**Floor cleaner for above-ground pools**

**Who needs it**
- We supply accessories to a large maker of above-ground pools, which reopens our price every year.
- Its customers want a clean floor without pushing a brush, and no electricity in the water.

**What it is**
- An automatic suction cleaner, driven only by the pool's filter pump through the hose.

**Targets**
- Works at 3 m³/h, with 0.3 bar of suction available at the hose.
- Crosses the floor at 2 m/min or more.
- Takes up sand, and grit up to 6 mm.
- At most 800 x 280 x 400 mm in every setting, without hose.
- At most 1.8 kg dry, yet stays on the floor with the pump off.
- The owner can trim its balance by hand, without tools.
- Rights itself after a fall, in every setting.
- Lasts three seasons of 100 days, two hours a day. Worn parts may be changed.
- The owner clears a jam and changes worn parts with one screwdriver.
- Can be hauled out by its hose with a 50 N pull.

**Must fit**
- A standard 38 mm (1½ inch) hose cuff, 45 mm deep. The hose must not wind up.
- Vinyl liners with welded seams, which it may not scratch or stain.

**Conditions**
- Chlorinated water to 1.8 m deep, and full sun.
- No lead or other restricted substances.

**Volume and price**
- 30,000 a year.
- €14 ex works without hose. Later price cuts must come from simple pieces and quick assembly.

**Our shop**
- A plastics firm with a toolroom, blow moulding, extrusion, thermoforming, injection moulding, welding and an assembly hall.
- Suppliers for castings, springs, turned and pressed metal, plating, rubber, foam, textiles and fasteners.

## Design

**What 3 m³/h can do**

The pump gives 0.83 litres a second, and that flow must lift dirt, hold the foot down and move the cleaner. Three seasons are 600 hours. At ten strokes a second that is about 22 million strokes, so whatever beats has to be cheap and easy to change. The cleaner must also sink, although most plastics weigh almost nothing under water.

**Making the water push**

A turbine with driven wheels would steer better, but it needs gears and bearings that run in grit, and the €14 aim leaves little for them. Stopping a moving water column needs only one moving piece. With a single tube, each stop would cut off the pump's whole flow. I use two tubes and a wedge flapper that shuts them in turn, so one way stays open.

The tubes are 32 mm outside with 1.6 mm walls. Their 28.8 mm bore is 651 mm², so the water runs at 1.28 m/s. From the flapper to where the tubes join is about 0.42 m: 0.27 kg of water, or 0.35 N·s a stroke. I estimate a 4 mm step, which at ten a second is about 2.4 m/min.

The tubes are 320 mm long. At 200 mm each stroke would lose about 0.10 N·s. With 320 mm tubes the whole cleaner is 723 mm long, which leaves room under the 800 mm limit.

They rise at 20 degrees. At 40 degrees the hose end alone would stand at 86 + 638 × sin 40° = 496 mm, over the limit, and less of each jerk would act along the floor.

**A foot that grips but never seals**

A limp TPE rim, 248 mm across, lies on the liner. Water enters through three arches in it, one 8 mm high toward the hose and two 10 mm high at the sides. About 800 mm² stays open, so the water enters at 1.04 m/s. With a flow coefficient of 0.7 that takes 1.1 kPa, which over the foot gives about 50 N of grip. The grip eases as each column stops, and that is when the cleaner steps.

Suction would draw such soft arches shut. Six piers on the foot pad therefore stand just under them, one to each side of every crown. The pad is hard TPU. Its 18 ridges keep the ring 10 mm above the floor and are ramped to ride over seams.

From the mouth the water rises in a straight duct of 70 x 29.6 mm at 0.4 m/s, fast enough to carry coarse sand.

**The flapper and its seats**

The flapper swings 14 degrees between two seats that form a V. The ports start 5 mm from the apex, so grit is flushed out of it. Moulded TPU yields over a grain and wears in place of the ABS seats. The flapper's open eye snaps onto a 4 mm stainless 316 pin. Its flanks clear the walls by 0.8 mm, and a boss at each end of the eye keeps them off.

**Sinking, floating and trim**

Lead is excluded, and stainless weights would work against the price. Eight zinc-plated mild steel discs, 42 x 6 mm, weigh 0.52 kg together. They are sealed in four pockets just above the floor, to keep rust off the liner. Two foam pads high in the head and a hollow float above the tubes help to turn the cleaner upright. Under water it weighs about 3.6 N.

The float hangs on a clamp that slides 110 mm along the tubes. Two slit ABS rings, cemented on the tubes, stop it at their middle, because lower down the cleaner can fail to right itself. That costs half of the 222 mm that the tubes offer. One O-ring, squeezed by a tenth, should hold it with about 25 N, against 0.8 N of lift from the float. A clamp screw would hold harder, but it adds pieces and needs a tool or a knob.

**A hose that turns**

The PP hose connector has a collar between two HDPE washers, with 0.6 mm of end play. A neck seats on the end of the manifold, so the nut can't pinch the connector. An O-ring under the nut's lip keeps an estimated 150 N on the thread, three times the hauling load. There are no cables, and the hose is the only line.

**Moulds that earn their price**

At 30,000 a year, steel moulds pay for every plastic piece except the tubes and their two stop rings, which are extruded and sawn. The shells, valve and manifold are UV-stabilised ABS, because solvent cement joins it without gaskets or many screws. The oval inserts, float clamp, nut and hose connector are PP, which bends and slides well.

The manifold is two like halves from one mould, and so are the float's shells. The foot shell's core couldn't leave hollow cheeks, so their front halves are moulded apart. Foam is die-cut and the weights are blanked. Pins, O-rings and screws are bought in standard sizes.

**Built from the valve out, opened from below**

1. Press the shaft into the valve halves and cement them. Fix the valve in the rear shell and push on the foam pads.
2. Fit the rim and cheeks to the foot shell, then cement and screw it on. Snap in the oval inserts.
3. Add the throat seal, the flapper, the weighted baffle plate and the foot pad.
4. Cement in the tubes, cement the two stop rings on them, slide on the float clamp, then add the manifold and swivel.
5. Hang the float on its studs.

For service the owner peels off the foot pad and takes out four screws. The baffle plate comes away and the flapper pulls out through the inlet. The rim comes off over the tubes.

**Check against the brief**

- **Flow and suction:** to be tested. Ten velocity heads in a tube would take 0.08 of the 0.3 bar.
- **Speed, 2 m/min:** to be tested; estimated at 2.4.
- **Grit, 6 mm:** to be tested. The lowest entry is 8 mm, but the weights' pockets hang 3 mm above the floor, so coarse grit must pass between them, and a grain can stick between the flapper and its seat. With a drag coefficient of 1, a 6 mm stone sinks at √(4/3 × 9.81 × 0.006 × 1.65) = 0.36 m/s, hardly slower than the 0.4 m/s at which the water rises in the duct. If such stones hang there, the duct and the inlet must be made narrower, with a shorter flapper to suit.
- **Size, 800 x 280 x 400 mm:** met. It is 723 mm long and at most 248 mm wide. It is about 360 mm high with the clamp at the top, where the float is the highest point.
- **Mass, 1.8 kg:** met on the estimate of 1.35 kg. The solids may bring it nearer 1.5 kg, and the 3.6 N under water goes with that figure; at 1.35 kg and the same volume it would be about 2.1 N.
- **Stays down with the pump off:** to be tested with the hose on. At 3.6 N it sinks, but this is a weak spot. With the clamp at the top, the weight acts 34 mm inside the edge that it tips over, so 3.6 × 34 / 707 = 0.17 N of lift at the hose end rears it. Before release, the two pockets toward the hose must be deepened for a third disc each. That adds 2 × 0.56 × 143 / 707 = 0.23 N for 0.13 kg, but the righting must then be worked out again.
- **Trim by hand:** met without tools; the force is to be tested.
- **Rights itself:** to be tested, with little in hand. With the clamp right down at the head, the cleaner could rest on its brow until the hose lifted it by about 0.1 N. The stop rings keep the clamp at least 112 mm higher. On the brow the tubes rise at about 30 degrees, and the hose end is about 700 mm from the edge that the cleaner turns over, so the float's 0.8 N then does the work of 0.8 × 112 × cos 30° / 700 = 0.11 N at the hose. If the test asks for more, the rings must be cemented higher, which costs more travel.
- **Three seasons:** to be tested, above all the flapper.
- **Service:** met for the flapper, foot pad and rim. The oval inserts stay on, so the side screws can't be reached. Missed for the float clamp's O-ring, which can't be changed because the tubes are cemented at both ends, and a jam in a tube has to be flushed out. Before release, the manifold must be clamped round the tubes by screws that stay outside the water, instead of cemented, so that it comes off and frees both the ring and the tubes; its seal has to be worked out, and it adds screws. The model doesn't have this change yet: its manifold is still cemented.
- **Hauling, 50 N:** to be tested. At 1.5 kg the cleaner weighs 15 N in air, which leaves 35 N for the water in it. The collar carries 0.15 MPa and the tubes' cement under 0.01 MPa. The open points are the hose cuff's grip on its taper, the manifold's hold on the tubes and the nut's grip after creep.
- **Hose cuff:** met. The taper runs from 38.6 to 37.2 mm over the 44 mm that stand clear, so a 38 mm cuff, 45 mm deep, jams after about 25 mm, before it bottoms.
- **Hose must not wind up:** the swivel turns without end; its friction in grit is to be tested.
- **Liner:** only TPE and TPU touch it in normal running; scuffing and staining by both are to be tested.
- **Chlorine, sun and 1.8 m depth:** to be tested, including every float and weight pocket for leaks.
- **No lead or restricted substances:** the weights are lead-free; the plastics and the plating are still to be checked.
- **€14:** not costed, nor are the later cuts; the moulds, the 56 pieces and their assembly have to be priced first. Cemented ABS, like halves and plain steel weights serve it; 22 moulds work against it.

design.py (build123d, millimetres) builds the pieces and their assembly, and ends with product, the parts list, where each made piece names the folder of its shop programs. Its other words: bodies: what moves as one, the first standing still; joins: how the copies of a body hold; joints: a tree, each at 0 in the pose drawn; after: joints that move first; holds_by: the pair that keeps a setting, or hand, or load; stops: copies that meet at the end of a range; order: each copy with the way it comes from, and how far; show: about six seconds of the product at work; comes_out: pulls right out; yearly: how many are made in a year; spec: the ratings, loads, sizes and flows of such a product; lead: screwed in along its way; tools: tool points with their payload. Part 1 of 2:

FILE: design.py
"""Twin-tube suction pool cleaner. The pool's pump draws water under the foot; a wedge flapper shuts the two
tubes in turn, and each stopped water column jerks the cleaner a step toward its hose."""
import math
from functools import cache

from build123d import *


WALL = 2.5
DRAFT = 1
CEMENT, SEAM_LAP = 0.1, 1.5  # the film of solvent cement in a joint, and the height of the lap that runs round a cemented seam
UP, FLIP = (Align.CENTER, Align.CENTER, Align.MIN), Rot(X=180)
# The tubes' frame: u along them from above the bell's centre, y across, v square to both
SLOPE, AXIS_Z = 20, 86
AXIS = Location((0, 0, AXIS_Z), (0, -SLOPE, 0))
TUBE_D, TUBE_WALL, TUBE_L, TUBE_U, TUBE_V = 32, 1.6, 320, 165, 29  # extruded 32 mm ABS tube
TUBE_LEAD, TUBE_LEAD_ANGLE = 2, 20  # a lead-in for the O-ring and the cement

# Head
SEAM_U, SEAM_GAP = 60, 0.4  # the seam shows as a groove; behind it the two shells touch and are cemented
LAP, LAP_END_X = 2.9, 46  # the foot shell's lip along the top of the seam
CREASE = [(-62, 15, 17), (-51, 59, 16), (-44, 79, 15), (-35, 96, 13), (-22, 115, 10), (-7, 132, 7), (7, 144, 4), (23, 150, 3),
          (42, 152, 2.5), (80, 151, 2.5), (130, 150, 2.5), (185, 148, 2.5)]  # x, z, crown between the creases
CREASE_Y, CREASE_R = 33, 2.5
TONGUE_AT, TONGUE_L, TONGUE_W, TONGUE_H, TONGUE_EDGE = 103, 39, 23, 3.2, (0.34, 0.28)  # raised panel on the front, measured along the crease
FLANK = [(-100, 35), (-30, 36), (40, 35), (120, 32), (200, 28)]  # x, half width at FLANK_Z
FLANK_Z, FLANK_TOP, FLANK_LEAN = 27, 177, 4
KEEL = [(0, -56), (12, -54.5), (22, -50), (30, -43), (35, -35), (40, -22)]  # y, v of the underside at the seam
KEEL_Y, TAIL_ANGLE, NECK_DRAFT = KEEL[-1][0], 22, 1.5
TIP_U, TIP_CROWN, TIP_R = 161, 3, (9, 7)
VENT_D, VENT_V = 5, 2.5  # lets the air out of the head as it floods round the baffle plate; under the bridge
OVAL_V = 0
CHEEK = [(26, 76, 27.5), (33, 73, 25), (37, 68, 22.5), (39.5, 59, 20), (41, 46, 17.5)]  # y, half length, half height
CHEEK_ROOM = [(24, 74, 25.5), (31, 71, 23), (35, 65, 20.3), (37.4, 55, 17)]
CHEEK_IN, CHEEK_DRAFT = 37.3, 0.6  # the hollow's flat roof at the seam
OVAL_A, OVAL_B, OVAL_Y, OVAL_EDGE, OVAL_CROWN, OVAL_WALL, OVAL_PLAY = 43, 16, 39.7, 1.8, 3.8, 1.8, 0.25
HOOK_U, HOOK_V, HOOK_W, HOOK_T, HOOK_BARB, HOOK_RAMP, HOOK_NOSE = 20, 8, 7, 1, 0.6, 0.25, 2.2
CHEEK_PEGS, PEG_D, CHEEK_PEG_Y, SLOT_W = [(4, 0), (53, 12)], 3, 30.5, 8.2  # u, v of the two pegs that place and clock a front cheek
SPRUE_AT, SPRUE_D = (6, 7), 3.5
SIDE_SCREW_U = 12  # each side of the seam, under the oval inserts
MOUTH_U, SOCKET_R, SOCKET_ROOT_R, BEAD_R, BEAD_W, SOCKET_BLEND = 195, 19.5, 20.5, 21, 4, 4
BORE_R, BORE_ROOT_R, STOP_R, STOP_T, STUB_U = 16.7, 18.4, 14.4, 2, 102
BRIDGE_U, BRIDGE_R, BRIDGE_T, BRIDGE_Y = 152, 26, 4.4, (18.5, 22.5)  # half width at its feet and at its crown

# Bell
BELL = [(7.5, 98, 0), (15, 97, 0), (24, 93.5, 0), (33, 86, -1), (43, 74, -4), (53, 62, -8), (61, 52.5, -10)]  # z, radius, centre x
LEDGE_R, LEDGE_RISE, LEDGE_BLEND, NECK_BLEND = 20, 3, 6, 5
FOOT_Z = BELL[0][0]
FLANGE_R, FLANGE_T = 104, 2.5  # under the rim
WAY_W, WAY_H = 34, FOOT_Z + FLANGE_T  # the way for dirt from each arch of the rim to the mouth
TABS, TAB_Z, TAB_T, TAB_R = [(0, 24), (149, 14), (211, 14)], 11.5, 2.2, 104  # angle from +x, width; they key the rim and hold it down
BOSS_PCD, BOSS_D, BOSS_Z = 164, 7.5, 18
SCREW_D, SCREW_L, PILOT_D, CLEAR_D = 3.5, 13, 2.8, 3.9

# Rim
RIM_R, RIM_OFFSET, RIM_BORE_R, RIM_BEAD_R, RIM_TOP = 124, 6, 97.9, 107.5, 13.5
RIM_SHOULDER, RIM_SHOULDER_Z = 8, 10
RIM_T, RIM_SINK = 1.8, 0.4  # a limp lip of about 65 Shore A, cut off flat where it lies on the floor
RIM_HOOKS, RIM_HOOK, RIM_HOOK_ARC = (23, 63, 108, 126, 162), 1.5, 10  # angles to each side
# Arches in the lip: angle from the hose side, half span, height, how far the edge draws in
SIDE_ARCH = (86, 18, WAY_H, 2.5)
LEAD_ARCH = (0, 14, 8, 5)  # it scoops up what lies in the cleaner's path

# Baffle plate, weights and foot pad
PAD_R, PAD_BORE_R, PAD_T = 94, 79, 2
RIDGES, RIDGE_W, RIDGE_INSET, RIDGE_RAMP, RIDGE_FALL = (33, 53, 117, 135, 153, 171), 3.6, 8, 2, 12  # angles to each side
PIER_ANGLE, PIER_RAMP, PIER_PLAY = 5, 5, 0.4  # two taller ridges stand as piers in each arch of the rim, one to each side of its crown
PIERS = (LEAD_ARCH[0] + PIER_ANGLE, SIDE_ARCH[0] - PIER_ANGLE, SIDE_ARCH[0] + PIER_ANGLE)
BARBS, BARB_PCD, BARB_D = (22, 64, 122, 180, 238, 296, 338), 174, 4  # unevenly spaced, so the pad fits one way only
BARB_LIP, BARB_RAMP, BARB_H = 0.3, 0.5, 3  # ramped both ways, so the pad presses on and peels off by hand
BAFFLE_R, BAFFLE_T, BAFFLE_Z, WELL_D = 94.2, 2, WAY_H + PAD_T, 8
INLET_X, INLET_L, INLET_Z = -12, 70, 52  # long enough to pass the flapper
SEAL_T, SEAL_W, SEAL_SQUEEZE = 4, 6, 1.3  # closed-cell EPDM, self-adhesive
WEIGHT_D, WEIGHT_T, WEIGHT_STACK, WEIGHT_X, WEIGHT_Y, WEIGHT_Z, WEIGHT_PLAY = 42, 6, 2, 35, 42, 5, 0.2
CAP_T, CAP_LEDGE, CAP_ROOM = 1.6, 0.8, 0.6  # room over the weights, so that the cap always seats on its ledge

# Valve
VALVE_Y, VALVE_WALL, PORT_Y, FACE_DRAFT = 17.2, 2.4, 11, 0.55
PIVOT_U, SHAFT_D, SHAFT_L, SHAFT_PRESS = 84, 4, 40, 0.06
APEX_R, WEDGE, SWING, FLAPPER_L, FLAPPER_NOSE, FLAPPER_Y, FLAPPER_WALL = 5, 15, 7, 62, 70, 14, 3
EYE_PLAY, EYE_MOUTH, EYE_BOSS_D, EYE_END_PLAY = 0.2, 3.6, 8, 0.8  # the eye snaps on and off with about 35 N
SEAT_L, PORT_FROM, PORT_TO, ROOF, KNEE_Z = 70, 5, 58, (-16, 21), 66
SPIGOT_U, SPIGOT_BORE_R = 120, 14
BUOY = [(-42, 72), (-29, 102), (-6, 128), (34, 143), (36, 72)]  # x, z round a buoyancy pad
BUOY_T, BUOY_R, BUOY_PEGS, BUOY_PEG_D, BUOY_GRIP = 10, 6, [(-16, 89), (18, 115)], 10.8, 0.8

# Manifold, measured from the upper end of the tubes
FORK_U, SLEEVE_L, SLEEVE_R, SLEEVE_ROOT_R, OUTLET = TUBE_U + TUBE_L, 32, 18.2, 18.5, 72
LEG = [(0.2, 29, 21.5), (12, 27.5, 21), (26, 21, 21.5), (40, 11.5, 22), (55, 3.5, 23), (64, 1.5, 25), (OUTLET, 1, 27)]  # u, v, radius
CROTCH_R = 7
STEP_T = 4

# Swivel
THREAD_R, THREAD_DEPTH, THREAD_PITCH, THREAD_L, THREAD_FROM, THREAD_PLAY = 25.5, 1, 4, 15, 1.5, 0.25  # a two-start cap thread, 53 over its crests
OUTLET_BORE_R, WATERWAY_R = 23.4, 16.8
WASHER_T, COLLAR_T, COLLAR_R, END_PLAY = 1.5, 3.6, 22.8, 0.6
NUT_L, NUT_CREST, NUT_R, NUT_FRONT_R, NUT_BACK_R, FLUTES, FLUTE_R, FLUTE_DEPTH = 22, 10, 30.2, 28.3, 27, 16, 6, 1.2
TAKE_UP, NUT_RING_CORD, NUT_RING_SQUEEZE = 0.8, 1.5, 0.35  # the nut's mouth stays clear of the manifold, and its lip presses an O-ring on the neck's flange
NECK_L, NECK_R, NECK_END_R = 22, 24, 21.5
NECK_BORE_R, NECK_FLANGE_R, NECK_FLANGE_T, NECK_PILOT = 19.9, 25.5, 3, 2.5
HOSE_L, HOSE_ROOT_R, HOSE_TIP_R = 73.5, 19.7, 18.6  # 1 degree male taper for a 38 mm (1 1/2 inch) pool hose cuff
SEAT = OUTLET + THREAD_L
THRUST = SEAT - NECK_PILOT - 2 * WASHER_T - COLLAR_T - END_PLAY
COLLAR = THRUST + WASHER_T + END_PLAY / 2
NUT_LIP = SEAT + NECK_FLANGE_T + NUT_RING_CORD - NUT_RING_SQUEEZE

# Clamps and float
COLLET_R, COLLET_FRONT_R, COLLET_BACK_R, COLLET_CREST = 22.2, 19.9, 21.7, 21
WEB_T, WEB_FLARE, WEB_V, WEB_WAIST, WEB_HOLE = 3.8, 2.4, 12, 3, (10, 3.5)
SLIDER_U, SLIDER_L, SLIDER_R, SLIDER_END_R, SLIDER_BORE_R, SLIDER_HOLE = 325, 36, 20.6, 19.1, 16.2, (8, 3)  # drawn at its lowest setting, the middle of the tubes
TRIM_STOP_R, TRIM_STOP_L, TRIM_STOP_SLIT = 18.5, 8, 2  # low enough to pass under the float's nose
ORING_BORE, ORING_CORD, GRIP_R, GROOVE_W = 31.5, 2, 17.8, 2.6  # squeezed a tenth, one wet ring slides at about 25 N; the float lifts 0.8 N
GUIDES, GUIDE_W = 12, 3
ARM = [(15.3, 37, 5.6), (24, 54, 4.8), (30, 72, 4.2), (31.5, 86, 4), (31.5, 96, 4)]  # y, v of its middle line, thickness
ARM_W, ARM_BLEND, FLOAT_V, ARM_BOSS_Y, STUD_D, STUD_PLAY = 16, 2.5, 86.5, 28.5, 8, 0.4  # the arms spring apart to let the float out
FLOAT_A, FLOAT_B, FLOAT_C, FLOAT_FULL, FLOAT_WALL, FLOAT_ANGLE = 44, 28, 18, 2.3, 1.5, 57.5
BAND = [(-46, 13), (12, 3.2), (46, 4.6)]  # x, half width of the blue frame
FRAME_BORE, FRAME_BORE_X = (41.2, 16.4), 1.2  # half length and half height
LIP_T, LIP_H, HUB_D, HUB_DEPTH, STUD_L = 1.1, 2, 11.4, 8, 14


def lean(depth, angle=DRAFT):
    return depth * math.tan(math.radians(angle))


def polar(r, angle):
    return r * math.cos(math.radians(angle)), r * math.sin(math.radians(angle))


def ease(t):
    t = min(max(t, 0), 1)
    return t * t * (3 - 2 * t)


def side(y):
    """A sketch plane at y that looks toward -y, with x and z (or u and v) as its axes."""
    return Plane.XZ.offset(-y)


def across(u):
    """A sketch plane square to the tubes, with y and v as its axes."""
    return Plane.YZ.offset(u)


def turned(points, v=0):
    """A body of revolution along the tubes, from its outline in u and radius."""
    with BuildPart() as body:
        with BuildSketch(Plane.XY.offset(v)):
            Polygon(*points, align=None)
        revolve(axis=Axis((0, 0, v), (1, 0, 0)))
    return body.part


def post(at, d, y0, y1, angle=DRAFT):
    """A drafted pin across the cleaner: d at y0, narrowing toward y1."""
    return Solid.make_cone(d / 2, d / 2 - lean(abs(y1 - y0), angle), abs(y1 - y0), Plane((at[0], y0, at[1]), (1, 0, 0), (0, y1 - y0, 0)))


def beyond(u):
    """All that lies further up the tubes than u."""
    return Solid.make_box(400, 400, 400, Plane((u, -200, -200)))


# ---------------------------------------------------------------- head

@cache
def brow(inset):
    """All that lies behind the head's crowned front and under its top."""
    crease = Edge.make_spline([(x, crown, z) for x, z, crown in CREASE])
    steps, grid = round(crease.length / 4), []
    for i in range(steps + 1):
        at, way = crease.position_at(i / steps), crease.tangent_at(i / steps)
        out, along = Vector(-way.Z, 0, way.X).normalized(), (crease.length * i / steps - TONGUE_AT) / TONGUE_L
        edge = TONGUE_EDGE[1] + (TONGUE_EDGE[0] - TONGUE_EDGE[1]) * min(min(along, 0) ** 2, 1) + 0.06 * inset
        panel = lambda y: TONGUE_H * ease((1 - math.hypot(min(along, 0), y / TONGUE_W)) / edge) * ease(0.9 - along)
        grid.append([Vector(at.X, y, at.Z) + out * (at.Y * (1 - (y / CREASE_Y) ** 2) + panel(y)) for y in range(-42, 43, 2)])
    normal = lambda i, j: (grid[i + 1][j] - grid[i - 1][j]).cross(grid[i][j + 1] - grid[i][j - 1]).normalized()
    skin = Face.make_surface_from_array_of_points([[grid[i][j] - normal(i, j) * inset for j in range(1, len(grid[0]) - 1)] for i in range(1, steps)], tol=0.05)
    return Solid.extrude(skin, (180, 0, -180))


def flanks(inset):
    with BuildPart() as body:
        for z, less in ((FLANK_Z, inset), (FLANK_TOP, inset + FLANK_LEAN)):
            with BuildSketch(Plane.XY.offset(z - inset)):
                with BuildLine():
                    far, near = (Spline(*[(x, s * (y - less)) for x, y in FLANK]) for s in (1, -1))
                    Line(far @ 0, near @ 0)
                    Line(far @ 1, near @ 1)
                make_face()
        loft(ruled=True)
    return body.part


def keel(inset, angle):
    """The head's rounded underside at the seam, run on at an angle to the tubes: back as the tail, down as the neck."""
    way = Vector(polar(1, angle)[0], 0, polar(1, angle)[1])
    rows = [(-y, v) for y, v in KEEL[:0:-1]] + KEEL
    slopes = [(b[1] - a[1]) / (b[0] - a[0]) for a, b in zip(rows[:1] + rows, rows[1:] + rows[-1:])]
    with BuildPart() as body:
        with BuildSketch(across(SEAM_U)):
            with BuildLine():
                arc = Spline(*[(y, v + inset * math.hypot(1 / way.X, slope)) for (y, v), slope in zip(rows, slopes)])
                Polyline(arc @ 1, (KEEL_Y, 600), (-KEEL_Y, 600), arc @ 0)
            make_face()
        extrude(amount=700, dir=way, both=True)
    return body.part


def creases(part):
    """The edges round the head's two flat sides."""
    sides = [f for f in part.faces() if abs(f.normal_at().Y) > 0.98 and f.area > 2000]
    return ShapeList(e for f in sides for e in f.edges())


@cache
def nose(inset):
    """The head ahead of the seam, and its neck."""
    with BuildPart() as body:
        add(brow(inset))
        add(flanks(inset), mode=Mode.INTERSECT)
        add(AXIS * keel(inset, 90 - SLOPE + NECK_DRAFT), mode=Mode.INTERSECT)
        if inset < CREASE_R:
            fillet([e for e in creases(body.part) if e.center().Z > FLANK_Z + 20], CREASE_R - inset)
    return body.part


@cache
def tail(inset):
    """The head behind the seam, in the tubes' frame."""
    with BuildPart() as body:
        add(AXIS.inverse() * brow(inset))
        add(AXIS.inverse() * flanks(inset), mode=Mode.INTERSECT)
        add(keel(inset, TAIL_ANGLE), mode=Mode.INTERSECT)
        with BuildSketch():
            with BuildLine():
                arc = ThreePointArc((TIP_U - inset - TIP_CROWN, -KEEL_Y), (TIP_U - inset, 0), (TIP_U - inset - TIP_CROWN, KEEL_Y))
                Polyline(arc @ 1, (SEAM_U - 15, KEEL_Y), (SEAM_U - 15, -KEEL_Y), arc @ 0)
            make_face()
        extrude(amount=100, both=True, mode=Mode.INTERSECT)
        fillet(body.faces().sort_by(Axis.X)[-1].edges().sort_by(Axis.Z)[-1], TIP_R[0] - inset)
        fillet([e for e in body.edges() if abs(e.center().Y) < 1 and e.center().X > BRIDGE_U and e.center().Z < -3], TIP_R[1] - inset)
        if inset < CREASE_R:
            fillet([e for e in creases(body.part) if e.center().X > SEAM_U], CREASE_R - inset)
    return body.part


def ovals(rows):
    """An oval body on each side of the head."""
    with BuildPart() as body:
        for y, a, b in rows:
            with BuildSketch(side(y)), Locations((SEAM_U, OVAL_V)):
                Ellipse(a, b)
        loft()
        mirror(about=Plane.XZ)
    return body.part


@cache
def cheeks():
    """The raised cheeks, with the recesses for the oval inserts."""
    with BuildPart() as body:
        add(ovals(CHEEK))
        add(ovals([(OVAL_Y, OVAL_A + OVAL_PLAY, OVAL_B + OVAL_PLAY), (OVAL_Y + 3, OVAL_A + OVAL_PLAY + lean(3, 3), OVAL_B + OVAL_PLAY + lean(3, 3))]), mode=Mode.SUBTRACT)
    return body.part


def cheek_in(distance):
    return CHEEK_IN - lean(distance, CHEEK_DRAFT)


@cache
def cheek_rooms():
    with BuildPart() as body:
        add(ovals(CHEEK_ROOM))
        with BuildSketch(), Locations((SEAM_U, 0)):
            Polygon(*[(u, s * cheek_in(abs(u))) for s in (1, -1) for u in (s * 90, 0, -s * 90)], align=None)
        extrude(amount=40, both=True, mode=Mode.INTERSECT)
    return body.part


@cache
def cheek_holes(way):
    """A screw hole and two slots for the insert's hooks in each cheek, ahead of the seam (-1) or behind it (1)."""
    slot = HOOK_T + HOOK_BARB + 0.6
    with BuildPart() as body:
        with BuildSketch(side(cheek_in(2 * HOOK_U))):
            with Locations((SEAM_U + way * SIDE_SCREW_U, OVAL_V)):
                Circle(CLEAR_D / 2)
            with Locations((SEAM_U + way * HOOK_U, OVAL_V)), GridLocations(0, 2 * HOOK_V - slot + 0.1, 1, 2):
                Rectangle(HOOK_W + 0.8, slot)
        extrude(amount=cheek_in(2 * HOOK_U) - OVAL_Y)
        mirror(about=Plane.XZ)
    return body.part


@cache
def behind_lip():
    """All that lies behind the seam, but for the foot shell's lip along its top, which runs out on each flank."""
    with BuildPart() as zone:
        add(AXIS * beyond(SEAM_U))
        add(AXIS * beyond(SEAM_U + LAP), mode=Mode.SUBTRACT)
        split(bisect_by=Plane((LAP_END_X, 0, CREASE[-1][1]), z_dir=(1, 0, lean(1))), keep=Keep.BOTTOM)
    with BuildPart() as body:
        add(AXIS * beyond(SEAM_U))
        add(zone.part, mode=Mode.SUBTRACT)
    return body.part


def bell(inset):
    rows = [(z, x - r, x + r) for z, r, x in BELL]
    with BuildPart() as body:
        for k, (z, front, back) in enumerate(rows):
            a, b = rows[max(k - 1, 0)], rows[min(k + 1, len(rows) - 1)]
            front, back = (x + s * inset * math.hypot(1, (b[i] - a[i]) / (b[0] - a[0])) for x, s, i in ((front, 1, 1), (back, -1, 2)))
            if k == len(rows) - 1:
                front, back, z = front + inset * (b[1] - a[1]) / (a[0] - b[0]), back + inset * (b[2] - a[2]) / (a[0] - b[0]), z - inset
            with BuildSketch(Plane.XY.offset(z)), Locations(((front + back) / 2, 0)):
                Circle((back - front) / 2)
        loft()
        with Locations(((front + back) / 2, 0, z)):
            Cone((back - front) / 2, LEDGE_R, LEDGE_RISE, align=UP)
        fillet(body.edges().filter_by_position(Axis.Z, z - 0.01, z + 0.01), LEDGE_BLEND - inset)
    return body.part


def tab_outlines(less=0):
    with BuildSketch() as outline:
        for angle, width in TABS:
            with Locations(Rot(Z=angle)):
                Polygon((BAFFLE_R, -width / 2 - 2 - less), (TAB_R + less, -width / 2 - less), (TAB_R + less, width / 2 + less), (BAFFLE_R, width / 2 + 2 + less), align=None)
    return outline.sketch


@cache
def tab_windows():
    """Gaps in the flange: under the tabs, where the mould's core rises, and behind the rim's arches, where they run on through the bell's edge."""
    with BuildPart() as body:
        extrude(Pos(Z=FOOT_Z) * tab_outlines(0.3), TAB_Z - FOOT_Z)
        with Locations((0, 0, FOOT_Z)):
            Cone(BELL[1][1], BELL[1][1] + lean(TAB_Z - FOOT_Z), TAB_Z - FOOT_Z, align=UP, mode=Mode.SUBTRACT)
        with Locations([Rot(Z=angle) * Pos(BELL[0][1], 0, FOOT_Z) for angle in (LEAD_ARCH[0], SIDE_ARCH[0], -SIDE_ARCH[0])]):
            Box(2 * (FLANGE_R + 1 - BELL[0][1]), WAY_W, FLANGE_T, align=UP)
    return body.part


@cache
def foot_skin():
    with BuildPart() as head:
        add(nose(0))
        add(AXIS * beyond(SEAM_U), mode=Mode.SUBTRACT)
        add(nose(WALL / 2))
        add(behind_lip(), mode=Mode.SUBTRACT)
    with BuildPart() as body:
        add(bell(0))
        add(head.part)
        fillet(body.edges(Select.NEW), NECK_BLEND)
        with BuildSketch(Plane.XY.offset(FOOT_Z)):
            Circle(FLANGE_R)
        extrude(amount=FLANGE_T)
        add(tab_windows(), mode=Mode.SUBTRACT)
        extrude(Pos(Z=TAB_Z) * tab_outlines(), TAB_T)
    return body.part


BOSSES = [polar(BOSS_PCD / 2, angle) for angle in (45, 135, 225, 315)]


@cache
def foot_room():
    with BuildPart() as body:
        add(nose(WALL))
        add(behind_lip(), mode=Mode.SUBTRACT)
        add(bell(WALL))
        with Locations([(x, y, BOSS_Z) for x, y in BOSSES]):  # screw bosses
            Cone(BOSS_D / 2, BOSS_D / 2 + lean(35), 35, align=UP, mode=Mode.SUBTRACT)
        with Locations([(x, y, BOSS_Z) for x, y in BOSSES]):  # pilots, cored up to the wall
            Cone(PILOT_D / 2, PILOT_D / 2 - lean(SCREW_L, 0.5), SCREW_L, align=UP)
    return body.part


def flank_holes(out):
    """A slot for the valve's screw boss and a hole for each of the cheek's pegs, through the far flank."""
    with BuildPart() as body:
        with BuildSketch(side(CHEEK[0][0])):
            with Locations((SEAM_U, OVAL_V)):
                SlotCenterToCenter(2 * SIDE_SCREW_U, SLOT_W)
            with Locations(CHEEK_PEGS):
                Circle(PEG_D / 2)
        extrude(amount=out - CHEEK[0][0], dir=(0, 1, 0))
    return AXIS * body.part


def make_foot_shell():
    with BuildPart() as shell:
        add(foot_skin())
        add(foot_room(), mode=Mode.SUBTRACT)
        add([flank_holes(OVAL_Y), mirror(flank_holes(OVAL_Y), Plane.XZ, mode=Mode.PRIVATE)], mode=Mode.SUBTRACT)
    return shell.part


CHEEK_END = Plane((SEAM_U, CHEEK_PEG_Y, 0), z_dir=(1, lean(1), 0))  # the seam, with draft


def make_far_cheek():
    """The half of the cheek that lies ahead of the seam."""
    # the foot shell's core could not leave its hollow, so it is moulded apart and cemented on
    with BuildPart() as cheek:
        add(cheeks())
        add(cheek_rooms(), mode=Mode.SUBTRACT)
        add(cheek_holes(-1), mode=Mode.SUBTRACT)
        split(bisect_by=side(0), keep=Keep.BOTTOM)
        split(bisect_by=CHEEK_END, keep=Keep.BOTTOM)
        add(AXIS.inverse() * flanks(0), mode=Mode.SUBTRACT)
        add([post(at, PEG_D, CHEEK_IN + 0.5, CHEEK_PEG_Y, 0.5) for at in CHEEK_PEGS])
    return cheek.part


def make_near_cheek():
    return mirror(make_far_cheek(), Plane.XZ)


def socket_r(u):
    return SOCKET_ROOT_R + (SOCKET_R - SOCKET_ROOT_R) * (u - SEAM_U) / (MOUTH_U - BEAD_W - SEAM_U)


def bore_r(u):
    return BORE_R + lean(TUBE_U - STOP_T - u, 0.52)


@cache
def rear_skin():
    with BuildPart() as bridge:
        for angle in range(-100, 101, 20):
            wide = BRIDGE_Y[0] + (BRIDGE_Y[1] - BRIDGE_Y[0]) * polar(1, angle)[0]
            thin = BRIDGE_T / 2 - 0.6
            with BuildSketch(Plane((BRIDGE_U, 0, 0), (polar(1, angle)[0], 0, polar(1, angle)[1]), (polar(1, angle)[1], 0, -polar(1, angle)[0]))), Locations((BRIDGE_R, 0)):
                with BuildSketch(mode=Mode.PRIVATE) as strap:
                    with BuildLine():
                        for s in (1, -1):
                            ThreePointArc((s * thin, -wide + 1), (s * BRIDGE_T / 2, 0), (s * thin, wide - 1))
                            ThreePointArc((-thin, s * (wide - 1)), (0, s * wide), (thin, s * (wide - 1)))
                    make_face()
                add(strap.sketch)
        loft()
    with BuildPart() as land:  # below the lip, the inner half of the wall butts on the foot shell
        add(tail(WALL / 2 - CEMENT))
        with Locations((SEAM_U, 0, OVAL_V)):
            Box(2 * SEAM_GAP, 2 * KEEL_Y, 100, align=(Align.MIN, Align.CENTER, Align.MAX), mode=Mode.INTERSECT)
    with BuildPart() as body:
        add(tail(0))
        for v in (TUBE_V, -TUBE_V):
            with BuildSketch(Plane.XY.offset(v)):
                with BuildLine():
                    bead = ThreePointArc((MOUTH_U - BEAD_W, SOCKET_R), (MOUTH_U - BEAD_W / 2, BEAD_R), (MOUTH_U, SOCKET_R))
                    Polyline(bead @ 1, (MOUTH_U, 0), (SEAM_U - 10, 0), (SEAM_U - 10, socket_r(SEAM_U - 10)), bead @ 0)
                make_face()
            revolve(axis=Axis((0, 0, v), (1, 0, 0)))
            fillet(body.edges(Select.NEW), SOCKET_BLEND)
        add(cheeks())
        add(bridge.part)
        add(beyond(SEAM_U + SEAM_GAP), mode=Mode.INTERSECT)
        add(land.part)
    return body.part


@cache
def rear_room():
    with BuildPart() as body:
        add(tail(WALL))
        add(cheek_rooms())
        for v in (TUBE_V, -TUBE_V):  # the sockets run on inside as whole tubes, with a lead-in and a cement taper for the valve's spigots
            add(turned([(STUB_U, 0), (STUB_U, SOCKET_R - 0.1), (TUBE_U, SOCKET_R + lean(TUBE_U - STUB_U, 0.55)), (TUBE_U, 0)], v), mode=Mode.SUBTRACT)
            add(turned([(SEAM_U, 0), (SEAM_U, BORE_ROOT_R), (STUB_U + 1, BORE_ROOT_R - lean(STUB_U - SEAM_U, 0.55)), (STUB_U + 4, bore_r(STUB_U + 4)),
                        (TUBE_U - STOP_T, BORE_R), (TUBE_U - STOP_T, STOP_R), (TUBE_U, STOP_R), (TUBE_U, 0)], v))
    return body.part


def tube_sockets():
    r = TUBE_D / 2 + CEMENT / 3  # tapered
    return [turned([(TUBE_U, 0), (TUBE_U, r), (MOUTH_U - 0.8, r + lean(MOUTH_U - TUBE_U, 0.55)), (MOUTH_U, r + 1), (MOUTH_U, 0)], v) for v in (TUBE_V, -TUBE_V)]


@cache
def rebate():
    with BuildPart() as body:
        add(tail(WALL / 2 - CEMENT))
        add(beyond(SEAM_U + LAP), mode=Mode.SUBTRACT)
        split(bisect_by=Plane.XY.offset(TUBE_V - 1))
    return body.part


def vent():
    return Solid.make_cone(VENT_D / 2, VENT_D / 2 + lean(8), 8, Plane((TIP_U + 1, 0, VENT_V), z_dir=(-1, 0, 0)))


def make_rear_shell():
    with BuildPart() as shell:
        add(rear_skin())
        add(rear_room(), mode=Mode.SUBTRACT)
        add(tube_sockets(), mode=Mode.SUBTRACT)
        add(cheek_holes(1), mode=Mode.SUBTRACT)
        add(rebate(), mode=Mode.SUBTRACT)
        add(vent(), mode=Mode.SUBTRACT)
        add(post((SEAM_U + SPRUE_AT[0], SPRUE_AT[1]), SPRUE_D, OVAL_Y - 0.5, CHEEK[-1][0], 2))  # what is left of the sprue, under the far insert
    return shell.part


def oval_dome(inset):
    spread = 1.15
    high = OVAL_CROWN / (1 - math.sqrt(1 - spread ** -2))
    with BuildPart() as body:
        Sphere(1, rotation=(0, 90, 0))
        scale(by=(OVAL_A * spread, OVAL_B * spread, high))
    with BuildPart() as dome:
        with Locations((0, 0, OVAL_EDGE + OVAL_CROWN - high - inset)):
            add(body.part)
        with BuildSketch() as base:
            Ellipse(OVAL_A - inset, OVAL_B - inset)
        with BuildSketch(Plane.XY.offset(10)) as top:
            Ellipse(OVAL_A - inset - lean(10, 2), OVAL_B - inset - lean(10, 2))
        loft(mode=Mode.INTERSECT)
    return dome.part


CATCH = cheek_in(HOOK_U) - OVAL_Y


def make_oval_insert():
    """It hides two screws. One pair of its hooks snaps in ahead of the seam, the other behind it. It stays on: the cleaner is serviced from below."""
    back, barb, top = HOOK_V - HOOK_T, HOOK_V + HOOK_BARB, OVAL_EDGE + OVAL_CROWN - OVAL_WALL - 0.6
    with BuildPart() as insert:
        add(oval_dome(0))
        add(oval_dome(OVAL_WALL), mode=Mode.SUBTRACT)
        with BuildSketch(Plane.YZ.offset(HOOK_U), Plane.YZ.offset(-HOOK_U)):
            Polygon((back - 0.1, top), (back, CATCH - HOOK_NOSE), (HOOK_V - 0.2, CATCH - HOOK_NOSE), (barb, CATCH - HOOK_RAMP - 0.3), (barb, CATCH - HOOK_RAMP),
                    (HOOK_V, CATCH), (HOOK_V, 0), (barb, 0), (barb + 0.1, top), align=None)
            mirror(about=Plane.YZ)
        extrude(amount=HOOK_W / 2, both=True)
    return insert.part


# ---------------------------------------------------------------- foot

def rim_section(angle):
    """Radius and height of the lip's edge, and of its shoulder, at an angle from the hose side."""
    at, span, high, pull = min(SIDE_ARCH, LEAD_ARCH, key=lambda arch: abs(angle - arch[0]))
    arch, r = ease(1 - abs(angle - at) / span), RIM_R + polar(RIM_OFFSET, angle)[0]
    return r - pull * arch, (high + RIM_SINK) * arch - RIM_SINK, r - RIM_SHOULDER, RIM_SHOULDER_Z + (high + RIM_T - RIM_SHOULDER_Z) * arch


RIM_ANGLES = [*range(0, 21, 2), *range(24, 61, 6), *range(65, 108, 3), *range(112, 121, 4), *range(126, 181, 6)]


def radial(angle):
    return Plane((0, 0, 0), (*polar(1, angle), 0), (*polar(1, angle - 90), 0))


def make_rim():
    """The skirt. Its lip lies on the floor, so all water enters by the three arches, which rest on the foot pad's piers: 800 mm2, which at 3 m3/h hold the foot down with about 50 N."""
    root, band = RIM_BEAD_R - 1.5, RIM_TOP - 1.5
    with BuildPart() as rim:
        for angle in RIM_ANGLES:  # the lip
            r, z, shoulder_r, shoulder_z = rim_section(angle)
            with BuildSketch(radial(angle)):
                with BuildLine():
                    top = RadiusArc((shoulder_r, shoulder_z), (r, z + 1.4), 16)
                    under = RadiusArc((shoulder_r - 0.5, shoulder_z - RIM_T), (r - 2, z), 14)
                    Polyline(top @ 1, (r, z), under @ 1)
                    Polyline(top @ 0, (root, band), (root, band - RIM_T), under @ 0)
                make_face()
        loft()
        split(bisect_by=Plane.XY)
        mirror(about=Plane.XZ)
        with BuildSketch(Plane.XZ) as bead:  # the bead, which lies on the bell's flange
            Polygon((RIM_BORE_R, RIM_TOP), (RIM_BORE_R, WAY_H), (RIM_BEAD_R - 0.1, WAY_H), (RIM_BEAD_R, band - 1.2), (RIM_BEAD_R - 1.5, RIM_TOP), align=None)
            fillet(bead.vertices().group_by(Axis.Y)[-1].sort_by(Axis.X)[-1], 2)
        revolve(axis=Axis.Z)
        for angle in RIM_HOOKS:  # hooks under the flange
            for s in (1, -1):
                with BuildSketch(radial(s * angle - RIM_HOOK_ARC / 2)):
                    Polygon((FLANGE_R + 0.1, WAY_H), (FLANGE_R + 0.1, FOOT_Z), (FLANGE_R - RIM_HOOK, FOOT_Z), (FLANGE_R - RIM_HOOK, FOOT_Z - 0.8), (FLANGE_R + 0.5, FOOT_Z - 2.5),
                            (RIM_BEAD_R - 0.8, FOOT_Z - 2.5), (RIM_BEAD_R - 0.5, WAY_H), align=None)
                revolve(axis=Axis.Z, revolution_arc=RIM_HOOK_ARC)
        extrude(Pos(Z=TAB_Z) * tab_outlines(0.3), RIM_TOP, mode=Mode.SUBTRACT)  # notches for the bell's tabs
    return rim.part


THROAT_TOP = INLET_Z + lean(VALVE_Y, FACE_DRAFT) - SEAL_T + SEAL_SQUEEZE
SEAL_IN = (INLET_L, 2 * (VALVE_Y - VALVE_WALL), 1)  # length, width, corner
SEAL_OUT = tuple(size + k * SEAL_W for size, k in zip(SEAL_IN, (2, 2, 1)))
WEIGHTS = [(a * WEIGHT_X, b * WEIGHT_Y) for a in (1, -1) for b in (1, -1)]
CAP_Z, POCKET_R = WEIGHT_Z + WEIGHT_STACK * WEIGHT_T + CAP_ROOM, WEIGHT_D / 2 + WEIGHT_PLAY
CAP_R = POCKET_R + CAP_LEDGE


def throat(out):
    """The straight duct from the mouth up to the valve's inlet. The water rises in it at 0.4 m/s, faster than coarse sand sinks."""
    with BuildPart() as body:
        with BuildSketch(Plane.XY.offset(THROAT_TOP)), Locations((INLET_X, 0)):
            RectangleRounded(*(size + k * out for size, k in zip(SEAL_IN, (2, 2, 1))))
        extrude(amount=BAFFLE_Z - THROAT_TOP, taper=-0.7)
    return body.part


def wells():
    with BuildPart() as body:
        with Locations([(x, y, BAFFLE_Z) for x, y in BOSSES]):
            Cone(WELL_D / 2, WELL_D / 2 - lean(BOSS_Z - BAFFLE_Z), BOSS_Z - BAFFLE_Z - BAFFLE_T, align=UP)
            Cylinder(CLEAR_D / 2, BOSS_Z - BAFFLE_Z, align=UP)
    return body.part


def make_baffle_plate():
    """Closes the bell and leads the water up to the valve. Its four pockets carry the weights just above the floor, and part the waterways."""
    floor, top, out = WEIGHT_Z - BAFFLE_T, CAP_Z + CAP_T, POCKET_R + BAFFLE_T
    with BuildPart() as pocket:
        with BuildSketch(Plane.XZ) as outline:
            Polygon((0, floor), (out, floor), (out + lean(BAFFLE_Z - floor), BAFFLE_Z), (out, top), (0, top), align=None)
            fillet(outline.vertices().group_by(Axis.Y)[0].sort_by(Axis.X)[-1], BAFFLE_T)
        revolve(axis=Axis.Z)
    with BuildPart() as plate:
        with Locations((0, 0, BAFFLE_Z)):
            Cone(BAFFLE_R, BAFFLE_R - lean(BAFFLE_T), BAFFLE_T, align=UP)
        add(throat(VALVE_WALL))
        with Locations([(x, y, BAFFLE_Z) for x, y in BOSSES]):
            Cone(WELL_D / 2 + BAFFLE_T, WELL_D / 2 + BAFFLE_T - lean(BOSS_Z - BAFFLE_Z), BOSS_Z - BAFFLE_Z, align=UP)
        with Locations(WEIGHTS):
            add(pocket.part)
            with Locations((0, 0, WEIGHT_Z)):
                Cone(POCKET_R, POCKET_R + lean(CAP_Z - WEIGHT_Z), CAP_Z - WEIGHT_Z, align=UP, mode=Mode.SUBTRACT)
            with Locations((0, 0, CAP_Z)):
                Cylinder(CAP_R + CEMENT / 2, CAP_T, align=UP, mode=Mode.SUBTRACT)
        add(throat(0), mode=Mode.SUBTRACT)
        add(wells(), mode=Mode.SUBTRACT)
        with BuildSketch(Plane.XY.offset(BAFFLE_Z + BAFFLE_T)), Locations([polar(BARB_PCD / 2, angle) for angle in BARBS]):  # holes for the foot pad's studs
            Circle(BARB_D / 2)
        extrude(amount=-BAFFLE_T, taper=-6, mode=Mode.SUBTRACT)
    return plate.part


def make_throat_seal():
    """Stuck under the valve's flange. The top edge of the baffle plate's duct presses into it."""
    with BuildPart() as seal:
        with BuildSketch():
            RectangleRounded(*SEAL_OUT)
            RectangleRounded(*SEAL_IN, mode=Mode.SUBTRACT)
        extrude(amount=SEAL_T)
    return seal.part


def make_weight():
    """The plastics weigh almost nothing under water: eight of these steel blanks, sealed in round the mouth, sink the foot and keep it flat."""
    with BuildPart() as slug:
        Cylinder(WEIGHT_D / 2, WEIGHT_T, align=UP)
    return slug.part


def make_weight_cap():
    """Cemented on a ledge in its pocket, it keeps the steel dry."""
    with BuildPart() as cap:
        Cylinder(CAP_R, CAP_T, align=UP)
        chamfer(cap.edges().sort_by(Axis.Z)[0], 0.3)
    return cap.part


def ridge_r(angle):
    return RIM_R + polar(RIM_OFFSET, angle)[0] - RIDGE_INSET


def pier_top(angle):
    """The height of a pier's tip, just under the lip's shoulder."""
    return rim_section(abs(angle))[-1] - RIM_T - PIER_PLAY


def under_arch(angle, end):
    """A strip along a pier, from the floor up to the bell's edge, the bead and the lip."""
    top = pier_top(angle)
    with BuildPart() as body:
        with BuildSketch(Plane.YZ.rotated((0, 0, angle))):
            Trapezoid(4 * RIDGE_W, BAFFLE_Z, 90 - RIDGE_FALL, align=(Align.CENTER, Align.MIN))
        extrude(amount=end)
        with BuildSketch(radial(angle)):
            Polygon((PAD_BORE_R, 0), (end, 0), (end, top), (ridge_r(angle), top), (RIM_BEAD_R, WAY_H), (PAD_BORE_R, WAY_H), align=None)
        extrude(amount=3 * RIDGE_W, both=True, mode=Mode.INTERSECT)
    return body.part


def under_bell():
    """All that lies under the foot pad's ring and the bell's flange, and clear of the lip. Along each pier it rises to the rim."""
    end = ridge_r(0) + 1
    low = FOOT_Z - lean(end - FLANGE_R, RIDGE_FALL)
    with BuildPart() as body:
        with BuildSketch(Plane.XZ):
            Polygon((0, -40), (2 * end, -40), (2 * end, low), (end, low), (FLANGE_R, FOOT_Z), (PAD_R + 0.5, FOOT_Z), (PAD_R, WAY_H), (0, WAY_H), align=None)
        revolve(axis=Axis.Z)
        add([under_arch(s * angle, 2 * end) for angle in PIERS for s in (1, -1)])
    return body.part


def make_foot_pad():
    """The wearing part, in hard polyurethane of about 95 Shore A. Its ridges carry the cleaner, ramped to ride over seams and grilles; its ring covers the screws.
    Its piers hold the rim's arches open, which the suction would draw shut."""
    with BuildPart() as pad:
        for angle in RIDGES + PIERS:
            rise = PIER_RAMP if angle in PIERS else RIDGE_RAMP
            for z, ramp in ((0, rise), (rise, 0), (BAFFLE_Z, 0)):
                with BuildSketch(Plane.XY.rotated((0, 0, angle)).offset(z)), Locations(((PAD_BORE_R + 1 + ridge_r(angle)) / 2, 0)):
                    RectangleRounded(ridge_r(angle) - PAD_BORE_R - 1 - 2 * ramp + 2 * lean(z), RIDGE_W + 2 * lean(z - WAY_H), 1.2)
            loft(ruled=True)
        mirror(about=Plane.XZ)
        add(under_bell(), mode=Mode.INTERSECT)
        with BuildSketch(Plane.XY.offset(WAY_H)):
            Circle(PAD_R)
            Circle(PAD_BORE_R, mode=Mode.SUBTRACT)
        extrude(amount=PAD_T, taper=DRAFT)
        with Locations([(*polar(BARB_PCD / 2, angle), BAFFLE_Z) for angle in BARBS]):  # barbed studs, which snap through the baffle plate
            Cylinder(BARB_D / 2, BAFFLE_T, align=UP)
            with Locations((0, 0, BAFFLE_T)):
                Cone(BARB_D / 2, BARB_D / 2 + BARB_LIP, BARB_RAMP, align=UP)
            with Locations((0, 0, BAFFLE_T + BARB_RAMP)):
                Cone(BARB_D / 2 + BARB_LIP, BARB_D / 2 - 0.6, BARB_H - BARB_RAMP, align=UP)
    return pad.part


# ---------------------------------------------------------------- valve

def uv(x, z):
    at = (AXIS.inverse() * Pos(x, 0, z)).position
    return at.X, at.Z


def on_wedge(angle, way, along, out=0):
    """A point on the upper (1) or lower (-1) face of a wedge whose round apex lies on the flapper's shaft."""
    (c, s), r = polar(1, angle), APEX_R + out
    return PIVOT_U - along * c + r * s, way * (along * s + r * c)


def seat(way, along, out=0):
    return on_wedge(WEDGE + SWING, way, along, out)


SEAT_U = seat(1, SEAT_L)[0]


def chamber(wall, foot):
    """The outline of the inlet and of the V between the two seats. The lower seat runs on to the inlet's back wall."""
    front, back = INLET_X - INLET_L / 2 - wall, INLET_X + INLET_L / 2 + wall
    u, v = seat(-1, 0, wall)
    along = ((AXIS * Pos(u, 0, v)).position.X - back) / polar(1, SLOPE + WEDGE + SWING)[0]
    with BuildSketch() as outline:
        with BuildLine():
            roof = ThreePointArc(seat(1, SEAT_L, wall), (ROOF[0] - wall / 2, ROOF[1] + wall * 0.9), uv(front, KNEE_Z + wall / 5))
            Polyline(roof @ 1, uv(front, foot), uv(back, foot), seat(-1, along, wall), seat(-1, 0, wall), (PIVOT_U, 0), seat(1, 0, wall), roof @ 0)
        make_face()
    return outline.sketch


def across_both(r, start, end):
    """A body that spans both tubes, round over each, with drafted ends."""
    with BuildPart() as body:
        with BuildSketch(across(start)):
            SlotCenterToCenter(2 * TUBE_V, 2 * r, rotation=90)
        extrude(amount=end - start)
        with BuildSketch(side(0)), Locations(((start + end) / 2, 0)):
            Rectangle(end - start, 120)
        extrude(amount=-30, taper=DRAFT, mode=Mode.INTERSECT)
    return body.part


def inlet_flange():
    """The face that carries the throat seal."""
    with BuildPart() as body:
        with BuildSketch(side(0)), Locations((INLET_X, INLET_Z)):
            Rectangle(SEAL_OUT[0], VALVE_WALL, align=(Align.CENTER, Align.MIN))
        extrude(amount=SEAL_OUT[1] / 2, dir=(0, 1, 0), taper=FACE_DRAFT)
        fillet(body.faces().sort_by(Axis.Y)[-1].edges().sort_by(SortBy.LENGTH)[:2], SEAL_OUT[2])
    return AXIS.inverse() * body.part


@cache
def valve_skin():
    boss_y = cheek_in(SIDE_SCREW_U + BOSS_D / 2)
    with BuildPart() as body:
        add(across_both(VALVE_Y, SEAT_U, STUB_U))
        extrude(side(0) * chamber(VALVE_WALL, INLET_Z + 1), VALVE_Y, dir=(0, 1, 0), taper=DRAFT)
        add(inlet_flange())
        for v in (TUBE_V, -TUBE_V):  # spigots, tapered like the bores that they are cemented into
            root, tip = (bore_r(u) - CEMENT for u in (STUB_U + 4, SPIGOT_U - 1.5))
            add(turned([(STUB_U - 1, 0), (STUB_U - 1, root), (STUB_U + 4, root), (SPIGOT_U - 1.5, tip), (SPIGOT_U - 0.3, tip - 0.8), (SPIGOT_U, SPIGOT_BORE_R), (SPIGOT_U, 0)], v))
        add(post((PIVOT_U, 0), SHAFT_D + 5, VALVE_Y - 1, SHAFT_L / 2 + 2.5))
        add([post(uv(*at), BUOY_PEG_D, VALVE_Y - 1, VALVE_Y + BUOY_T - 2) for at in BUOY_PEGS])  # hollow pegs for a buoyancy pad
        add([post(uv(*at), BUOY_PEG_D - 3, VALVE_Y + BUOY_T - 2, VALVE_Y) for at in BUOY_PEGS], mode=Mode.SUBTRACT)
        with BuildSketch(side(VALVE_Y - 1)), Locations((SEAM_U, OVAL_V)):  # a web carries the hose's pull straight from screw to screw
            Rectangle(2 * SIDE_SCREW_U - PILOT_D - 2, VALVE_WALL)
        extrude(amount=boss_y - VALVE_Y, dir=(0, 1, 0), taper=0.7)
        for u in (SEAM_U - SIDE_SCREW_U, SEAM_U + SIDE_SCREW_U):  # bosses that the two shells are screwed to, with a lead-in
            add(post((u, OVAL_V), BOSS_D + 0.3, VALVE_Y - 1, boss_y - 0.6, 0.7))
            add(post((u, OVAL_V), BOSS_D - 0.3, boss_y - 0.6, boss_y, 45))
            add(post((u, OVAL_V), PILOT_D, CHEEK_IN, VALVE_Y + 2, 0.5), mode=Mode.SUBTRACT)
        split(bisect_by=side(0), keep=Keep.BOTTOM)
    return body.part


@cache
def valve_room():
    deep = VALVE_Y - VALVE_WALL
    with BuildPart() as body:
        add(across_both(deep, SEAT_U + VALVE_WALL, STUB_U - VALVE_WALL))  # the two passages
        with BuildSketch(side(0)):  # the V of the seats, and the wall that parts the passages behind it
            Polygon(seat(1, SEAT_L + 3, VALVE_WALL), seat(-1, SEAT_L + 3, VALVE_WALL), seat(-1, -2, VALVE_WALL), (PIVOT_U + APEX_R + 3, -4), (PIVOT_U + APEX_R + 3, -1), (STUB_U, -1),
                    (STUB_U, 1), (PIVOT_U + APEX_R + 3, 1), (PIVOT_U + APEX_R + 3, 4), seat(1, -2, VALVE_WALL), align=None)
        extrude(amount=deep, dir=(0, 1, 0), taper=-DRAFT, mode=Mode.SUBTRACT)
        extrude(side(0) * chamber(0, INLET_Z - 6), deep, dir=(0, 1, 0), taper=DRAFT)
        add(post((PIVOT_U, 0), 2 * APEX_R + 1.2, 0, deep))
        with BuildSketch(side(0)):  # a port in each seat, which leaves a ledge along the side wall and runs up close to the apex, so that grit is flushed out of the V
            for way in (1, -1):
                Polygon(*[seat(way, along, out) for along, out in ((PORT_FROM, -1), (PORT_TO, -1), (PORT_TO, 4), (PORT_FROM, 4))[::-way]], align=None)
        extrude(amount=PORT_Y, dir=(0, 1, 0), taper=DRAFT)
        with BuildSketch(side(deep)), Locations((PIVOT_U, 0)):  # the shaft's press seat, with a lead-in
            Circle((SHAFT_D - SHAFT_PRESS) / 2)
        extrude(amount=SHAFT_L / 2 + 0.3 - deep, dir=(0, 1, 0))
        add(post((PIVOT_U, 0), SHAFT_D + 0.4, deep, deep + 0.5, 30))
        for v in (TUBE_V, -TUBE_V):
            add(turned([(STUB_U - 4, 0), (STUB_U - 4, SPIGOT_BORE_R), (SPIGOT_U + 5, SPIGOT_BORE_R), (SPIGOT_U + 5, 0)], v))
        split(bisect_by=side(0), keep=Keep.BOTTOM)
    return body.part


def seam_faces(half):
    """Where a half meets its mate."""
    return Sketch([f for f in half.faces().filter_by(Plane.XZ) if abs(f.center().Y) < 0.001])


def valve_lap(play):
    """All of the valve's seam that lies inside the middle of its outer wall."""
    inset = VALVE_WALL / 2 - play
    with BuildSketch() as outline:
        add(chamber(VALVE_WALL - inset, INLET_Z + inset))
        with Locations(((SEAT_U + STUB_U) / 2, 0)):
            Rectangle(STUB_U - SEAT_U - 2 * inset, 2 * (TUBE_V + VALVE_Y - inset))
        with Locations((PIVOT_U, TUBE_V), (PIVOT_U, -TUBE_V)):
            Rectangle(SPIGOT_U - PIVOT_U - 2 * inset, 2 * (VALVE_Y - inset), align=(Align.MIN, Align.CENTER))
    return side(0) * outline.sketch

def make_valve_far_half():
    """Its lap runs round the whole seam and across the seats and the wall between the passages, and is cemented into the near half."""
    with BuildPart() as half:
        add(valve_skin())
        add(valve_room(), mode=Mode.SUBTRACT)
        extrude((seam_faces(half.part) & valve_lap(0)).faces(), SEAM_LAP, dir=(0, -1, 0))
    return half.part


def make_valve_near_half():
    with BuildPart() as half:
        add(valve_skin())
        add(valve_room(), mode=Mode.SUBTRACT)
        extrude(valve_lap(CEMENT), SEAM_LAP + CEMENT, dir=(0, 1, 0), mode=Mode.SUBTRACT)
        mirror(about=Plane.XZ, mode=Mode.REPLACE)
    return half.part


def make_buoyancy_pad():
    """Closed-cell foam, on two pegs on each side of the valve. With the float and the weights it rights the cleaner after a fall."""
    with BuildPart() as pad:
        with BuildSketch() as outline:
            Polygon(*BUOY[::-1], align=None)
            fillet(outline.vertices(), BUOY_R)
            with Locations(BUOY_PEGS):
                Circle((BUOY_PEG_D - BUOY_GRIP) / 2, mode=Mode.SUBTRACT)
        extrude(amount=BUOY_T)
    return pad.part


def make_flapper():
    """A cored wedge of resilient polyurethane, about 55 Shore D, which wears in place of the seats and yields over a grain of sand.
    Its open eye snaps onto the shaft, so it pulls out through the inlet; the suction presses it on. Two bosses keep its flanks off the walls."""
    with BuildPart() as flapper:
        with BuildSketch(side(0)), Locations((-PIVOT_U, 0)):
            with BuildSketch(mode=Mode.PRIVATE) as wedge:
                with BuildLine():
                    apex = ThreePointArc(on_wedge(WEDGE, -1, 0), (PIVOT_U + APEX_R, 0), on_wedge(WEDGE, 1, 0))
                    Polyline(apex @ 1, on_wedge(WEDGE, 1, FLAPPER_L), (PIVOT_U - FLAPPER_NOSE, 0), on_wedge(WEDGE, -1, FLAPPER_L), apex @ 0)
                make_face()
                fillet(wedge.vertices().sort_by(Axis.X)[:3], 1.5)
            add(wedge.sketch)
        extrude(amount=FLAPPER_Y, dir=(0, 1, 0), taper=DRAFT)
        with BuildSketch(side(FLAPPER_Y)) as pocket:
            corners = [on_wedge(WEDGE, 1, 5.5, -FLAPPER_WALL), on_wedge(WEDGE, 1, FLAPPER_L - 2.5, -FLAPPER_WALL), (PIVOT_U - FLAPPER_NOSE + FLAPPER_WALL, 0)]
            Polygon(*[(u - PIVOT_U, v) for u, v in corners + [(u, -v) for u, v in corners[1::-1]]], align=None)
            fillet(pocket.vertices(), 1.5)
        extrude(amount=FLAPPER_Y - FLAPPER_WALL / 2, dir=(0, -1, 0), taper=DRAFT, mode=Mode.SUBTRACT)
        add(post((0, 0), EYE_BOSS_D, FLAPPER_Y, VALVE_Y - VALVE_WALL - EYE_END_PLAY / 2, 20))
        with BuildSketch(side(0)):  # the eye, straight from end to end, and its flared mouth
            Circle((SHAFT_D + EYE_PLAY) / 2)
            jaw = [(0, EYE_MOUTH / 2), (SHAFT_D / 2, EYE_MOUTH / 2), (APEX_R, EYE_MOUTH / 2 + lean(APEX_R - SHAFT_D / 2, 18))]
            Polygon(*[(u, -v) for u, v in jaw], *jaw[::-1], align=None)
        extrude(amount=VALVE_Y, dir=(0, 1, 0), mode=Mode.SUBTRACT)
        mirror(about=Plane.XZ)
    return flapper.part


def make_flapper_shaft():
    with BuildPart() as pin:
        Cylinder(SHAFT_D / 2, SHAFT_L, align=UP)
        chamfer(pin.edges().filter_by(GeomType.CIRCLE), 0.4)
    return pin.part


def make_o_ring():
    with BuildPart() as ring:
        Torus((ORING_BORE + ORING_CORD) / 2, ORING_CORD / 2)
    return ring.part


def make_nut_ring():
    with BuildPart() as ring:
        Torus(NECK_R + NUT_RING_CORD / 2, NUT_RING_CORD / 2)
    return ring.part


def make_screw():
    with BuildPart() as screw:
        with BuildSketch(Plane.XZ):
            with BuildLine():
                shank = Polyline((2.25, 2.9), (0, 2.9), (0, -SCREW_L), (0.35, -SCREW_L), (SCREW_D / 2, 2.8 - SCREW_L), (SCREW_D / 2, 0), (3.3, 0), (3.3, 1.7))
                RadiusArc(shank @ 0, shank @ 1, 1.4)
            make_face()
        revolve(axis=Axis.Z)
        with BuildSketch(Plane.XY.offset(2.9)):  # cross recess
            Rectangle(3.4, 0.8)
            Rectangle(0.8, 3.4)
        extrude(amount=-1.7, mode=Mode.SUBTRACT)
    return screw.part


# ---------------------------------------------------------------- tubes, manifold and swivel

def make_drive_tube():
    r, tip = TUBE_D / 2, TUBE_D / 2 - lean(TUBE_LEAD, TUBE_LEAD_ANGLE)
    with BuildPart() as tube:
        with BuildSketch():
            Polygon((0, r - TUBE_WALL), (TUBE_L, r - TUBE_WALL), (TUBE_L, tip), (TUBE_L - TUBE_LEAD, r), (TUBE_LEAD, r), (0, tip), align=None)
        revolve(axis=Axis.X)
    return tube.part


def fork(inset):
    """Two legs that sweep together, blended along their crotch."""
    with BuildPart() as body:
        for k, (u, v, r) in enumerate(LEG):
            a, b = LEG[max(k - 1, 0)], LEG[min(k + 1, len(LEG) - 1)]
            with BuildSketch(across(u)), Locations((0, v)):
                Ellipse(r - inset, r - inset * math.hypot(1, (b[1] - a[1]) / (b[0] - a[0])))
        loft()
        split(bisect_by=Plane.XY)
        split(bisect_by=side(0), keep=Keep.BOTTOM)
        mirror(about=Plane.XY)
        fillet([e for e in body.edges() if abs(e.center().Z) < 0.01 and e.center().Y > 5 and 1 < e.center().X < OUTLET - 5], CROTCH_R + inset)
    return body.part


def thread(root, crest, start, ribs):
    """Half turns of a two-start thread with 35 degree flanks and a round crest, on the +y side of the outlet's axis."""
    middle = THREAD_R + (THREAD_DEPTH + THREAD_PLAY) / 2
    out = math.copysign(1, crest - root)
    flank = lambda r, s: (r, s * ((THREAD_PITCH - THREAD_PLAY) / 4 + lean((middle - r) * out, 35)))
    with BuildPart() as rib:
        with BuildSketch(Plane.XZ):
            with BuildLine():
                top = ThreePointArc(flank(crest - 0.2 * out, -1), (crest, 0), flank(crest - 0.2 * out, 1))
                Polyline(top @ 1, flank(root, 1), flank(root, -1), top @ 0)
            make_face()
        sweep(path=Edge.make_helix(2 * THREAD_PITCH, THREAD_PITCH, middle), is_frenet=True)
    return [Plane((start + k * THREAD_PITCH, 0, 0), (0, 0, -1), (1, 0, 0)).location * rib.part for k in range(ribs)]


def manifold_skin():
    with BuildPart() as body:
        add(fork(0))
        for v in (TUBE_V, -TUBE_V):  # sleeves for the tubes
            add(turned([(-SLEEVE_L, 0), (-SLEEVE_L, TUBE_D / 2 + CEMENT + 0.5), (0.1 - SLEEVE_L, SLEEVE_R - 0.5), (0.6 - SLEEVE_L, SLEEVE_R),
                        (0, SLEEVE_ROOT_R), (LEG[0][0], LEG[0][2] - 0.1), (LEG[0][0], 0)], v))
        add(turned([(OUTLET - 2, 0), (OUTLET - 2, NUT_FRONT_R - 2), (OUTLET - 0.3, NUT_FRONT_R - 0.3), (OUTLET - 0.1, THREAD_R),
                    (SEAT - 0.1, THREAD_R), (SEAT, OUTLET_BORE_R + 0.4), (SEAT, 0)]))
        split(bisect_by=side(0), keep=Keep.BOTTOM)
        add(thread(THREAD_R - 0.1, THREAD_R + THREAD_DEPTH, OUTLET + THREAD_FROM, 3))
    return body.part


def manifold_room():
    r = TUBE_D / 2 + CEMENT
    with BuildPart() as body:
        add(fork(WALL))
        with BuildSketch(side(0)), Locations((STEP_T, 0)):
            Rectangle(OUTLET - 3 - STEP_T, 120, align=(Align.MIN, Align.CENTER))
        extrude(amount=-30, taper=DRAFT, mode=Mode.INTERSECT)
        for v in (TUBE_V, -TUBE_V):
            add(turned([(-SLEEVE_L, 0), (-SLEEVE_L, r + 0.5), (0.5 - SLEEVE_L, r), (0, r), (0.1, STOP_R), (STEP_T + 2, STOP_R), (STEP_T + 2, 0)], v))
        add(turned([(OUTLET - 6, 0), (OUTLET - 6, OUTLET_BORE_R - 1), (THRUST - STEP_T - 1, OUTLET_BORE_R), (THRUST - STEP_T, WATERWAY_R), (THRUST - 0.3, WATERWAY_R), (THRUST, OUTLET_BORE_R),
                    (SEAT - 0.4, OUTLET_BORE_R), (SEAT, OUTLET_BORE_R + 0.4), (SEAT, 0)]))
        split(bisect_by=side(0), keep=Keep.BOTTOM)
    return body.part


def manifold_lap(play):
    """All of the manifold's seam that lies inside the middle of its wall, on the upper side."""
    inset = WALL / 2 - play
    with BuildSketch() as outline:
        add([side(0).to_local_coords(face) for face in seam_faces(fork(inset)).faces()])
        with Locations((inset + 0.1, 0)):
            Rectangle(OUTLET - 2 * inset, 120, align=(Align.MIN, Align.CENTER), mode=Mode.INTERSECT)
        with Locations((inset - SLEEVE_L, TUBE_V)):
            Rectangle(SLEEVE_L + STEP_T, TUBE_D + SLEEVE_R - TUBE_D / 2 + 2 * play, align=(Align.MIN, Align.CENTER))
        with Locations((OUTLET - STEP_T, 0)):
            Rectangle(THREAD_L + STEP_T - inset, THREAD_R + OUTLET_BORE_R + 2 * play, align=(Align.MIN, Align.CENTER))
        with Locations((0, CEMENT / 2 - play)):
            Rectangle(400, 100, align=(Align.CENTER, Align.MIN), mode=Mode.INTERSECT)
    return side(0) * outline.sketch


def make_manifold_half():
    """Two alike, face to face: the lap along one side of each is cemented into the rebate along the other's."""
    with BuildPart() as half:
        add(manifold_skin())
        add(manifold_room(), mode=Mode.SUBTRACT)
        extrude((seam_faces(half.part) & manifold_lap(0)).faces(), SEAM_LAP, dir=(0, -1, 0))
        extrude(FLIP * manifold_lap(CEMENT), SEAM_LAP + CEMENT, dir=(0, 1, 0), mode=Mode.SUBTRACT)
    return half.part


def make_thrust_washer():
    with BuildPart() as washer:
        with BuildSketch(Plane.YZ):
            Circle(OUTLET_BORE_R - 0.25)
            Circle(HOSE_ROOT_R + 0.3, mode=Mode.SUBTRACT)
        extrude(amount=WASHER_T)
    return washer.part


def make_hose_connector():
    with BuildPart() as connector:
        with BuildSketch() as outline:
            Polygon((0, WATERWAY_R + 0.5), (0, COLLAR_R), (COLLAR_T, COLLAR_R - 0.1), (COLLAR_T, HOSE_ROOT_R), (HOSE_L, HOSE_TIP_R), (HOSE_L, WATERWAY_R - 0.8), align=None)
            fillet(outline.vertices().group_by(Axis.X)[-1], 0.8)
        revolve(axis=Axis.X)
    return connector.part
